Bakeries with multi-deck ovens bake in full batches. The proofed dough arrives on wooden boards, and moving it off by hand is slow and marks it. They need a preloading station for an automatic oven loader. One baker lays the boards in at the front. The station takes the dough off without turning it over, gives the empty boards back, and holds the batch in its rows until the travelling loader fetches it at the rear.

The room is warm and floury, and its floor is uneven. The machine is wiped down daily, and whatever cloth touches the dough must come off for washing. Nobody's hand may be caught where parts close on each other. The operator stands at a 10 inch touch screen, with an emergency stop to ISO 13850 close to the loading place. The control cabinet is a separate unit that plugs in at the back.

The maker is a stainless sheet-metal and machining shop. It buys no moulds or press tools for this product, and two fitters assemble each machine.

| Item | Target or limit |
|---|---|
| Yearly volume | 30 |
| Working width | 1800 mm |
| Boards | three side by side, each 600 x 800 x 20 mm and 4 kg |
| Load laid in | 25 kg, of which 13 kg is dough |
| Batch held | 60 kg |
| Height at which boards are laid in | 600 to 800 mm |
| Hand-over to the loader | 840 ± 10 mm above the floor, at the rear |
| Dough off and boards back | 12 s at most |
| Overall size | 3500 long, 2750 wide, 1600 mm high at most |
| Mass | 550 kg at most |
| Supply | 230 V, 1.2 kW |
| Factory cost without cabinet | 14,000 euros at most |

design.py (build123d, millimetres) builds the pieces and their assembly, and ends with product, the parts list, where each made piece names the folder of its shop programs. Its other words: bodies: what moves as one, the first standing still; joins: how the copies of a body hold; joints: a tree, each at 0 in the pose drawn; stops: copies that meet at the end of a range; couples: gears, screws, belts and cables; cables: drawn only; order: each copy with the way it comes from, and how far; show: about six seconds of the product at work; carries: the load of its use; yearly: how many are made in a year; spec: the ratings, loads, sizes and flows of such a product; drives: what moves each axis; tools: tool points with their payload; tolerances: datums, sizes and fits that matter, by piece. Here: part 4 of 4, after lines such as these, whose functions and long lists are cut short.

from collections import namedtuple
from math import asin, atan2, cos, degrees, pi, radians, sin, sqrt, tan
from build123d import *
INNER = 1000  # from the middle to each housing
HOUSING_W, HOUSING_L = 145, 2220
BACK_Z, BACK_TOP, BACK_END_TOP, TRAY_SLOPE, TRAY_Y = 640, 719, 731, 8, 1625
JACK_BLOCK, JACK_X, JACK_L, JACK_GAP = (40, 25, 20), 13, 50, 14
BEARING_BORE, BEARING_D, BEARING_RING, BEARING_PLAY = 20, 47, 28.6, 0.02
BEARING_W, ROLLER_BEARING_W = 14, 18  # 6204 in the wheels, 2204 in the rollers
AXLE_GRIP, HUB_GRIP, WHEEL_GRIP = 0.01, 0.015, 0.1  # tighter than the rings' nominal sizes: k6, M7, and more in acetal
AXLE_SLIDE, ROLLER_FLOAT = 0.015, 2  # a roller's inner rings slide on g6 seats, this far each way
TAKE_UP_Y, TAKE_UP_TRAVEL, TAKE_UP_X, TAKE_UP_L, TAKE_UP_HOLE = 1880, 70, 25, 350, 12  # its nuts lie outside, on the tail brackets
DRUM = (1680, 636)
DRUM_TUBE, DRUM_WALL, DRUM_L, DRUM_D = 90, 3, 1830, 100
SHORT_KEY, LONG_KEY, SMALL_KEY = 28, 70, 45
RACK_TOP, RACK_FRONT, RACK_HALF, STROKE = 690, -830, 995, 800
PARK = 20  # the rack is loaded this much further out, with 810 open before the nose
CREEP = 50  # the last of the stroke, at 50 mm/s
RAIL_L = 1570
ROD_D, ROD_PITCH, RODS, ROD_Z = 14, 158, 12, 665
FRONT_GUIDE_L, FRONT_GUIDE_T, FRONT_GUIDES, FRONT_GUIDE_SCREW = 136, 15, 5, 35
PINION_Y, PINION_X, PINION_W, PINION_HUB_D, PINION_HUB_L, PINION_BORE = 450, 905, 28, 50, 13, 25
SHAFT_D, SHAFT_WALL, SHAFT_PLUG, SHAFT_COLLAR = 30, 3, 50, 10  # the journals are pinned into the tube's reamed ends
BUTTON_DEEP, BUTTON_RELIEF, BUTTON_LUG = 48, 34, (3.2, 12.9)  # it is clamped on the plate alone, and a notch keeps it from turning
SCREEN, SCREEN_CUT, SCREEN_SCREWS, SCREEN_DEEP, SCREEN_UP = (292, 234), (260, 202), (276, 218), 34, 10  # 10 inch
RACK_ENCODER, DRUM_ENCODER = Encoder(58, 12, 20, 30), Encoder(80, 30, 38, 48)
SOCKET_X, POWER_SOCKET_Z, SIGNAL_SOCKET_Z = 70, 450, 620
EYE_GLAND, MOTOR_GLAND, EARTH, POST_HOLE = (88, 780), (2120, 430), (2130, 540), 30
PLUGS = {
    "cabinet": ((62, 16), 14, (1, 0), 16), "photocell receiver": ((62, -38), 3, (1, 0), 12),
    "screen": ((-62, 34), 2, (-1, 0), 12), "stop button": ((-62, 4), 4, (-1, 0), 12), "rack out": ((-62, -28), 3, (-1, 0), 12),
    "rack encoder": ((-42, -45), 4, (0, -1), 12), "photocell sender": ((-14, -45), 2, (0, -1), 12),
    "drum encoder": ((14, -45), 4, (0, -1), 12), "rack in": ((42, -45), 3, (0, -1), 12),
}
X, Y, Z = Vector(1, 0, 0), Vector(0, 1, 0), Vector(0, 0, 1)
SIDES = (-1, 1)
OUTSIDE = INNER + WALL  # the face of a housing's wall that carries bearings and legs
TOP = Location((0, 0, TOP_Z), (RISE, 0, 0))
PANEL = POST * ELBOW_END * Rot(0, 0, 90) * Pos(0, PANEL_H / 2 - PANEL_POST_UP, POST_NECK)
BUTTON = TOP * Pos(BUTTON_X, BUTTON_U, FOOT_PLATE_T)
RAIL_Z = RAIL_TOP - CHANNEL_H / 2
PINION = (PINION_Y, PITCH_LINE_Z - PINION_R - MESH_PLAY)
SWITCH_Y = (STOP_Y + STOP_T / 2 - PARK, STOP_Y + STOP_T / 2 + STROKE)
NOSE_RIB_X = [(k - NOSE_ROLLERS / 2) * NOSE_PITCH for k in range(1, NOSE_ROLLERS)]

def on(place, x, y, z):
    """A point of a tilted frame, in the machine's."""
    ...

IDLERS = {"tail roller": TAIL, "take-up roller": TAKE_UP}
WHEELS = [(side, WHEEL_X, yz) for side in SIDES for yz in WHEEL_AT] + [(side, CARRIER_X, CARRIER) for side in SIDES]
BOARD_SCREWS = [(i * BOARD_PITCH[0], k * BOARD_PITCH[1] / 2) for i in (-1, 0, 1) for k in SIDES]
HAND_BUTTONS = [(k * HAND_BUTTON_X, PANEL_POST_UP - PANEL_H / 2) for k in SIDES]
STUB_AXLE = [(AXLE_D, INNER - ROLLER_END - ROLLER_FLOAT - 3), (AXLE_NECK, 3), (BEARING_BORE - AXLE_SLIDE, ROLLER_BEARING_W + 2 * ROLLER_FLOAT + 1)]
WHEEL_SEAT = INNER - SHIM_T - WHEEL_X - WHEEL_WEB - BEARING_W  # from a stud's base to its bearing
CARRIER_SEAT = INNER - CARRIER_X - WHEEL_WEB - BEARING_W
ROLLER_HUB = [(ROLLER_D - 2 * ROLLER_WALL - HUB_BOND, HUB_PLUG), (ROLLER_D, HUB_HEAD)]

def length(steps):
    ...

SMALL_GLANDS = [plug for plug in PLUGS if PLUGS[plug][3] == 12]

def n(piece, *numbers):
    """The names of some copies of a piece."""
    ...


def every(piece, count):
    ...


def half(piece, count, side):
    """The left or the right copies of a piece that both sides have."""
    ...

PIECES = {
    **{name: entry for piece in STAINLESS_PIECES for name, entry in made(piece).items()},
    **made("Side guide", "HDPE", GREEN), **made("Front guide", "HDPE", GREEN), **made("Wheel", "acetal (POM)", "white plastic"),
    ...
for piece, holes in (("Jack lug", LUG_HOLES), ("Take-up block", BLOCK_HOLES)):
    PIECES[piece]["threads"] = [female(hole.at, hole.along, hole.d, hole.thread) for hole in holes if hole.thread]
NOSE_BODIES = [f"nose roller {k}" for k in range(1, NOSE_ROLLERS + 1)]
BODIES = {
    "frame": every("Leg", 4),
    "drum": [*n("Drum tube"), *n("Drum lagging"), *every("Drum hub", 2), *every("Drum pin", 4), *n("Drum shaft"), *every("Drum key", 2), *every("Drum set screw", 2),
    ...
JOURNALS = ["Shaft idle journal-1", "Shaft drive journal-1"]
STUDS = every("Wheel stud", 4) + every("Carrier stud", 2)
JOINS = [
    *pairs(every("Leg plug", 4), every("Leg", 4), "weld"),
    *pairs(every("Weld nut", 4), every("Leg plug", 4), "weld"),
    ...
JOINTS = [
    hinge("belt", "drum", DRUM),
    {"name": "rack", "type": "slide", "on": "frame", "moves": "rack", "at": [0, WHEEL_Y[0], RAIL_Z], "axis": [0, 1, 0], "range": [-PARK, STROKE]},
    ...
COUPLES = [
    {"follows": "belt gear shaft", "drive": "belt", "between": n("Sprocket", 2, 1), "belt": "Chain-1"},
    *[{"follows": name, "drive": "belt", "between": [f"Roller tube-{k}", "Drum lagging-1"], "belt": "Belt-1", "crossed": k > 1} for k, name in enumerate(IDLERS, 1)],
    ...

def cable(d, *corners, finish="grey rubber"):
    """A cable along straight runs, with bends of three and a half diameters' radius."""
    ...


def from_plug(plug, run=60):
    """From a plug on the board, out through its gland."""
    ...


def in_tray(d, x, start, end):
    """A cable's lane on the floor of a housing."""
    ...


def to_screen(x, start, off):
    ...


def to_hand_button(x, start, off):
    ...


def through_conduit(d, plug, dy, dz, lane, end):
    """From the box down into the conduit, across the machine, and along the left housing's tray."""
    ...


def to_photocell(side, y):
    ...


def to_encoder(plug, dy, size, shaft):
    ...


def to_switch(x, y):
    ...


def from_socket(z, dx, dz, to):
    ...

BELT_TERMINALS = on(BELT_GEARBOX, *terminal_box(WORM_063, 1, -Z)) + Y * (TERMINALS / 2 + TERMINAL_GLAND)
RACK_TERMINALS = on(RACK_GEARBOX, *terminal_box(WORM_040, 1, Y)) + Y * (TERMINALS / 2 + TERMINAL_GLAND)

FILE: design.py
# The cabinet is a unit of its own, with the main switch and the breakers; its cables plug into the two sockets, which are coded unlike.
# Rail: inverter 1, 3 x 230 V, 2.7 A (5.4 peak) > power socket > cable 4 x 1.5 + 2 x 0.5 > belt gearmotor and its thermal protector.
# Rail: inverter 2, 3 x 230 V, 1.4 A (2.8 peak) > power socket > cable 4 x 1.5 + 2 x 0.5 > rack gearmotor and its thermal protector.
# Earth: power socket > 2.5 green-yellow > earth stud. Covers, post and panel are bonded by their screws and welds.
# Rail: 24 V supply, 0.8 A > signal socket > cable 14 x 0.34 > terminal board, with a 1.6 A fuse, which feeds:
#   touch screen, 0.5 A; its Ethernet runs straight to the signal socket
#   drum encoder and rack encoder, 60 mA each; tracks A and B > the PLC's counters
#   end switches "rack out" and "rack in", 20 mA each; outputs > the PLC's inputs
# Stop button: two opening contacts > terminal board > safety relay, whose two contactors cut both inverters. No brake is fitted.
# Hand buttons: 24 V, 20 mA, and two contacts each > a cable 5 x 0.34 each > signal socket > two-hand safety relay (ISO 13851, type III C).
#   It enables inverter 2, so the rack moves only while both hands are on the panel; the belt alone runs without them.
# Long runs lie on the housings' floors, the motor's cable outermost; the ties that hold them where they rise are not drawn
CABLES = [
    cable(9, *from_socket(POWER_SOCKET_Z, -8, MOTOR_GLAND[1] - POWER_SOCKET_Z, MOTOR_GLAND[0]), (BELT_TERMINALS.X, *MOTOR_GLAND), BELT_TERMINALS, finish="orange rubber"),
    cable(9, *from_socket(POWER_SOCKET_Z, 8, -18, 2160), *in_tray(9, 1122, 2160, 520), (RACK_TERMINALS.X, 520, RACK_TERMINALS.Z), RACK_TERMINALS, finish="orange rubber"),
    cable(4, *from_socket(POWER_SOCKET_Z, 0, 20, 2170), (OUTSIDE + 30, EARTH[0], 470), (OUTSIDE + 8, EARTH[0], 490), (OUTSIDE + 8, EARTH[0], EARTH[1] - 20), finish="yellow rubber"),
    cable(9, *from_plug("cabinet", 70), *in_tray(9, 1100, 1290, 2095), *from_socket(SIGNAL_SOCKET_Z, 0, -12, 2095)[::-1]),
    cable(6, *from_socket(SIGNAL_SOCKET_Z, 0, 15, 2075), *to_screen(1086, 2075, -3.5), finish="green rubber"),
    cable(6, *from_plug("screen", 90), *to_screen(1075, 890, 3.5)),
    cable(5, *from_socket(SIGNAL_SOCKET_Z, 10, 22, 2120), *to_hand_button(1108, 2120, 9.5)),
    cable(5, *from_socket(SIGNAL_SOCKET_Z, 10, 0, 2138), *to_hand_button(1114, 2138, -9.5)),
    cable(6, *from_plug("stop button", 65), *in_tray(6, 1064, 915, 150), (1056, 150, 660), on(BUTTON, 0, 0, -110), on(BUTTON, 0, 0, -BUTTON_DEEP)),
    cable(4, *from_plug("rack out", 35), (1100, 900, RAIL_Z), *to_switch(1100, SWITCH_Y[0])),
    cable(4, *from_plug("rack in", 50), *in_tray(4, 1055, 1142, SWITCH_Y[1]), *to_switch(1075, SWITCH_Y[1])),
    cable(4, *from_plug("photocell receiver", 40), *in_tray(4, 1072, 1260, 2055), *to_photocell(1, 2055)),
    cable(4, *through_conduit(4, "photocell sender", 0, 4, 1105, 2055), *to_photocell(-1, 2055)),
    cable(6, *to_encoder("drum encoder", 3.5, DRUM_ENCODER, DRUM)),
    cable(6, *to_encoder("rack encoder", -3.5, RACK_ENCODER, PINION)),
]


def put(copies, way=Z, travel=60, **more):
    return {"put": copies, "from": way, "travel": travel, **more}


def thread_in(copies, *moves):
    """Copies that come round a corner; the moves lead from their place outward."""
    return {"put": copies, "path": list(moves)}


def sides(piece, count, way=1, travel=70):
    """A piece's copies go in on each side in turn, from outside (way 1) or from the middle (-1)."""
    return [put(half(piece, count, side), X * side * way, travel) for side in SIDES]


def group(name, *steps):
    return {"group": name, "steps": list(steps)}


def roller_steps(k):
    steps = [put(n("Roller tube", k))]
    for side, end in zip(SIDES, (2 * k - 1, 2 * k)):
        steps += [put(n("Roller hub", end), X * side)]
    for side, end in zip(SIDES, (2 * k - 1, 2 * k)):
        steps += [put(n("Roller bearing outer", end) + n("Roller bearing inner", end), X * side), put(n("Stub axle", end), X * side)]
    return steps


def wheel_steps(k, side):
    return [put(n("Wheel", k)), put(n("Wheel bearing outer", k) + n("Wheel bearing inner", k), X * side), put(n("Wheel circlip", k), X * side, 20),
            put([STUDS[k - 1]], X * side), put(n("Circlip", k), X * -side, 20)]


UP, FACING = TOP.z_axis.direction, PANEL.z_axis.direction
ORDER = [
    # Weldments and sub-assemblies, each in its jig
    # The four leg ends are four weldments, listed as one group
    group("leg ends", put(every("Leg plug", 4)), put(every("Weld nut", 4))),
    group("stand", put(every("Leg", 4)), *sides("Sleeve", 12), put(["@leg ends"], -Z), put(every("Cross brace", 4), -Y), put(every("Long brace", 2)),
          put(every("Foot nut", 4), -Z), put(every("Levelling foot", 4), -Z, 100)),
    *[group(f"rib {k}", put(n("Housing rib", k)), put(n("Sleeve", 12 + k), X)) for k in (1, 2)],
    *[group(f"{hand} side", put(n(f"{hand.title()} housing")), put([f"@rib {k}"], X * side, 160),
          put(half("Leg cap", 4, side), X * side, 160), put(n("Bearing pad", k), X * -side),
          put(half("Cover rivet nut", 16, side), X * side), put(half("Rear guard rivet nut", 4, side), Y),
          put(half("Guard rivet nut", 4, side) + half("Front guard rivet nut", 4, side), X * -side),
          put(half("Tail bracket", 2, side), Y), put(half("Tail bolt", 4, side), Y), thread_in(half("Tail nut", 4, side), Y * -40, Z * -50, X * side * 160))
      for k, hand, side in ((1, "left", -1), (2, "right", 1))],
    *[group(name, put(n("Nose roller", k)), put(n("Nose bush", 2 * k - 1), -X, 20), put(n("Nose bush", 2 * k), X, 20)) for k, name in enumerate(NOSE_BODIES, 1)],
    group("bed", put(every("Bed tube", 5)), put(every("Nose rib", len(NOSE_RIB_X)), -Y), *sides("Bed cheek", 2), *sides("Bed spacer", 8),
          put(n("Nose plate")), put(n("Bed sheet", 1)), put(n("Bed sheet", 2)), put(every("Edge strip", 2)),
          *[put([f"@{name}"], -Y, 30) for name in NOSE_BODIES], put(n("Nose shaft"), X, 2 * INNER)),
    *[group(name, *roller_steps(k)) for k, name in enumerate(IDLERS, 1)],
    group("drum", put(n("Drum tube")), *sides("Drum hub", 2), put(n("Drum pin", 1, 4), -Y, 30), put(n("Drum pin", 2, 3), Y, 30),
          {"put": n("Drum lagging"), "in_place": "wound"}),
    *[group(f"journal {k}", put([JOURNALS[k - 1]]), put(n("Pinion key", k)), put(n("Pinion", k), X * side, 220)) for k, side in zip((1, 2), SIDES)],
    group("conduit", put(n("Conduit")), put(n("Conduit flange"), X)),
    *[group(f"wheel {k}", *wheel_steps(k, side)) for k, (side, *_) in enumerate(WHEELS, 1)],
    group("front bar", put(n("Front bar")), *sides("Front bar cap", 2)),
    group("rack", put(every("Rail", 2)), put(every("Toothed rack", 2), -Z), put(every("Side tube", 2)), put(n("Rear bar")),
          put(every("Rod", RODS), -Y), put(["@front bar"], -Y), put(n("Middle top bar") + every("Outer top bar", 2)), put(every("Bar cap", 4)), put(n("Rail cap", 1, 3), -Y),
          put(n("Rail cap", 2, 4), Y), put(every("Guide bracket", 4)), *sides("Guide rivet nut", 8, -1, 25), put(every("Front bar rivet nut", 2 * FRONT_GUIDES), Y, 30),
          put(every("Side guide", 4)), *sides("Side guide screw with thread lock", 8, -1, 25),
          put(every("Front guide", FRONT_GUIDES)), put(every("Front guide screw with thread lock", 2 * FRONT_GUIDES), Y, 30)),
    group("panel", put(n("Post")), put(n("Post plate"), -UP), put(n("Rosette"), FACING), put(n("Panel case"), FACING), put(every("Panel rib", 2), FACING, 100),
          put(n("Panel front"), FACING), thread_in(n("Post bush"), FACING * 30, PANEL.y_axis.direction * 100, FACING * 80), put(every("Screen rivet nut", 4), FACING),
          put(every("Hand button", 2), FACING),
          *[thread_in(n("Hand button nut", k), FACING * -25, on(PANEL, 0, SCREEN_UP, 0) - on(PANEL, *p, 0), FACING * 80) for k, p in enumerate(HAND_BUTTONS, 1)],
          put(n("Screen gasket"), FACING), put(n("Touch screen"), FACING), put(every("Screen screw", 4), FACING),
          put(n("Stop button") + n("Stop button mushroom"), UP), put(n("Stop button nut"), -UP)),
    # The stand is levelled, and each housing is hung on its legs; all else goes in between them, and can come out again by itself
    put(["@stand"]), put(["@left side"], Z, 400), put(["@right side"], Z, 400), *sides("Leg bolt", 8, -1), *sides("Leg nut", 8),
    put(["@conduit"], X, 2 * INNER + 200), put(every("Conduit screw", 2), -X, 20), *sides("Conduit bush", 2),
    # Drum, belt drive and rollers
    put(n("Front guard"), Z, 300), put(n("Shim", 13, 14, 15, 16), -Y), *sides("Front guard screw", 4, -1, 20),
    *[put(n("Drum bearing", k) + n("Drum bearing insert", k), X * -side) for k, side in zip((1, 2), SIDES)],
    *sides("Drum bearing bolt", 8), *sides("Drum bearing nut", 8, -1, 20), put(["@drum"], Z, 300), put(n("Drum shaft"), X, 2 * INNER + 300),
    *[thread_in(n("Drum key", k), X * side * (SHORT_KEY + 1), Z * 60) for k, side in zip((1, 2), SIDES)],
    put(every("Drum key screw", 2), Z, 20), put(every("Drum set screw", 2), -Z, 20), put(every("Bearing set screw", 2), -Z, 20),
    put(n("Belt gearmotor") + n("Belt gearmotor output"), -X), put(every("Belt gearmotor washer", 4), X), put(every("Belt gearmotor bolt", 4), X),
    group("drive shaft", put(n("Drive shaft")), put(n("Belt gearmotor key") + n("Sprocket key", 2))), put(["@drive shaft"], X, 300),
    put(n("End washer"), -X), put(n("End screw with thread lock"), -X), put(n("Sprocket key"), Z, 20), put(every("Sprocket", 2), X, 120),
    put(n("Sprocket set screw", 1, 2), -Z, 20), put(n("Sprocket set screw", 3, 4), Z, 20),
    {"put": n("Chain"), "in_place": "wound"},  # laid round both sprockets and closed by its connecting link
    put(["@take-up roller"], Z, 200), *sides("Take-up block", 2, 1, 160), *sides("Take-up axle screw", 2, 1, 160),
    *sides("Take-up lock nut", 2, 1, 160), put(every("Take-up screw", 2), Y, TAKE_UP_L),
    put(every("Take-up washer", 2), Y), put(n("Take-up nut", 1, 2), Y), put(n("Take-up nut", 3, 4), Y), put(["@tail roller"], Y, 120), *sides("Axle screw", 2),
    *sides("Guide pillar", 4, -1), *sides("Guide pillar screw", 4),
    *[step for k, side in zip((5, 6), SIDES) for step in (put(n("Side guide", k), X * -side), put(n("Side guide screw with thread lock", 2 * k - 1, 2 * k), X * -side, 25))],
    # Pinion shaft: its journals wait pushed outward until the tube lies between them
    put(["@journal 1"], X, 200), put(["@journal 2"], -X, 200),
    put(n("Shaft tube"), -Z, aside={copy: X * side * (SHAFT_PLUG + 1) for k, side in zip((1, 2), SIDES) for copy in (JOURNALS[k - 1], f"Pinion key-{k}", f"Pinion-{k}")}),
    put(every("Shaft pin", 2), Z, 40), *[put(n("Shaft bearing", k) + n("Shaft bearing insert", k), X * side, 160) for k, side in zip((1, 2), SIDES)],
    *sides("Shaft bearing bolt", 8), *sides("Shaft bearing nut", 8, -1, 20),
    *[thread_in(n("Bearing set screw", k), Z * -20, X * side * 160) for k, side in zip((3, 4), SIDES)],
    put(n("Rack gearmotor key"), Z, 20), put(n("Torque sleeve"), X), put(n("Rack gearmotor") + n("Rack gearmotor output"), X, 160),
    put(n("Torque bolt"), X, 120), put(n("Torque nut"), -X, 20), put(n("End washer", 2), X), put(n("End screw with thread lock", 2), X),
    put(every("Encoder pillar", 2), -X), put(n("Pillar screw", 1, 2), X, 20), put(n("Drum encoder") + n("Drum encoder hub"), -X, 120),
    put(n("Rack encoder") + n("Rack encoder hub"), -X, 120), put(n("Pillar screw", 3, 4), -X),
    thread_in(every("Encoder set screw", 2), Z * -30, Y * 70, X * -160),
    # Stops and wheels; the shims leave the rack its side play
    put(n("Stop block", 1, 2), X), put(n("Stop block", 3, 4), -X), put(n("Stop screw with thread lock", 1, 2, 3, 4), -X), put(n("Stop screw with thread lock", 5, 6, 7, 8), X),
    put(n("Buffer", 1, 3), Y, 30), put(n("Buffer", 2, 4), -Y, 30),
    *[put([f"@wheel {k}"], X * -side) for k, (side, *_) in enumerate(WHEELS, 1)], put(n("Shim", 9, 10, 11, 12), -Y, 45), *sides("Wheel bolt", 4),
    *sides("Carrier washer", 2), *sides("Carrier screw", 2),
    put(every("End switch", 2), X), put(n("End switch nut", 1, 2), -X, 20), put(n("End switch nut", 3, 4), X),
    # Bed and belt
    *sides("Jack lug", 2), *sides("Lug screw", 4, -1, 20), put(["@bed"], Z, 200), put(every("Shim", 8)), *sides("Bed washer", 6), *sides("Bed screw", 6),

    *sides("Jack block", 2), *sides("Front bed screw", 2), *sides("Jack nut", 2, 1, 160),
    *[thread_in(half("Jack screw", 2, side), Z * -JACK_L, X * side * 160) for side in SIDES],
    {"put": n("Belt"), "in_place": "threaded"},  # drawn through open and closed by the pin of its lace; it comes off the same way to be washed
    # The pinions wait beside the toothed racks, and are slid into mesh with the rack square
    put(["@rack"], -Y, RAIL_L - RACK_FRONT, aside={"Pinion-1": X * -PINION_W, "Pinion-2": X * PINION_W}), put(every("Pinion set screw", 2), -Z, 30),
    put(every("Pinion guard", 2), -Z, 150), *sides("Guard screw", 4, -1, 120),
    put(n("Stop block", 5, 6), Y, 100), put(n("Stop screw with thread lock", 9, 10), X, 20), put(n("Stop screw with thread lock", 11, 12), -X, 20),
    # Electrics and covers
    thread_in(n("Housing bush"), UP * -50, X * 160), put(["@panel"], UP), thread_in(every("Post screw", 4), UP * -50, X * 160),
    put(n("Photocell sender"), -X), put(n("Photocell receiver"), X), put(n("Photocell nut", 1, 4), X, 40), put(n("Photocell nut", 2, 3), -X, 40),
    group("junction box", put(n("Junction box")), put(n("Terminal board"), X, 100), put(every("Board screw", len(BOARD_SCREWS)), X, 100),
          *[put(n("Small gland", k), (0, *PLUGS[plug][2]), 20) for k, plug in enumerate(SMALL_GLANDS, 1)], put(n("Large gland"), Y, 20),
          *[thread_in(n("Small gland nut", k), Vector(0, *PLUGS[plug][2]) * -10, X * 50) for k, plug in enumerate(SMALL_GLANDS, 1)], thread_in(n("Large gland nut"), Y * -10, X * 50)),
    put(every("Box rivet nut", 4), X, 160), put(["@junction box"], X, 160), put(every("Box screw", 4), X, 100),
    put(n("Small gland", 9, 10), Y, 20), *[thread_in(n("Small gland nut", k), Y * -30, X * side * 160) for k, side in zip((9, 10), SIDES)],
    put(n("Large gland", 2), -X, 20), put(n("Large gland nut", 2), X),
    put(every("Socket rivet nut", 8), Y), put(n("Power socket") + n("Signal socket"), Y), put(every("Socket screw", 8), Y),
    put(n("Earth stud"), -X), put(n("Earth nut"), X), put(n("Earth terminal"), X), put(n("Earth nut", 2), X),
    put(n("Junction lid"), X), put(every("Lid screw", 4), X),
    put(n("Left cover"), -X), put(n("Right cover"), X), *sides("Cover screw", 16),
    thread_in(n("Rear guard"), Y * 60, Y.rotate(Axis.X, TRAY_SLOPE) * (HOUSING_L - TRAY_Y)), put(every("Rear guard screw", 4), Y),
]


def feed(travel):
    """The rack so far in, and the drum turned to match."""
    return {"rack": travel, "belt": degrees(travel / (DRUM_D / 2))}


product = {
    "name": "Bread oven loading robot, preloading station 1800",
    "yearly": 30,
    "pieces": PIECES,
    "bodies": BODIES,
    "joins": JOINS,
    "joints": JOINTS,
    "stops": [{"joint": "rack", "at": -PARK, "between": ["Stop block-6", "Buffer-3"]}, {"joint": "rack", "at": STROKE, "between": ["Stop block-6", "Buffer-4"]}],
    "couples": COUPLES,
    "drives": [
        {"joint": "belt", "by": ["Belt gearmotor-1", "Belt gearmotor output-1"], "rated": 100, "peak": 150, "speed": 210, "brake": False},
        # The rack moves only under two-hand control, and creeps as its front bar nears the nose. The slip clutch limits the
        # motor's steady push to 150 N, but not the rack's momentum; the encoder sees it slip, and the drive stops.
        {"joint": "rack", "by": ["Rack gearmotor-1", "Rack gearmotor output-1"], "rated": 150, "peak": 180, "speed": 183, "brake": False},
    ],
    "tools": [{"on": "Rod-6", "at": [-ROD_PITCH / 2, RACK_FRONT / 2, ROD_Z + ROD_D / 2], "payload_kg": 25}],
    "carries": [{"on": every("Rod", RODS), "newtons": 250}, {"on": every("Bed sheet", 2), "newtons": 600}],
    "cables": CABLES,
    "order": ORDER,
    "tolerances": {  # the bearings' seats: g6, k6 and M7
        "Stub axle": {"features": [{"at": [0, 0, length(STUB_AXLE) - ROLLER_BEARING_W / 2], "d": BEARING_BORE - AXLE_SLIDE, "size": [-0.005, 0.008]}]},
        **{stud: {"features": [{"at": [0, 0, seat + BEARING_W / 2], "d": BEARING_BORE + AXLE_GRIP, "size": [-0.008, 0.006]}]}
           for stud, seat in (("Wheel stud", WHEEL_SEAT), ("Carrier stud", CARRIER_SEAT))},
        "Roller hub": {"features": [{"at": [0, 0, length(ROLLER_HUB) - ROLLER_BEARING_W / 2], "d": BEARING_D - HUB_GRIP, "size": [-0.01, 0.015]}]},
    },
    "show": [
        {"move": feed(STROKE - CREEP), "seconds": 4.1, "steady": True},
        {"move": feed(STROKE), "seconds": 1, "steady": True},
        {"move": {"rack": -PARK}, "seconds": 4.5, "steady": True},
    ],
    "spec": {"grams": 410000, "volts": 230, "watts": 1200},
}
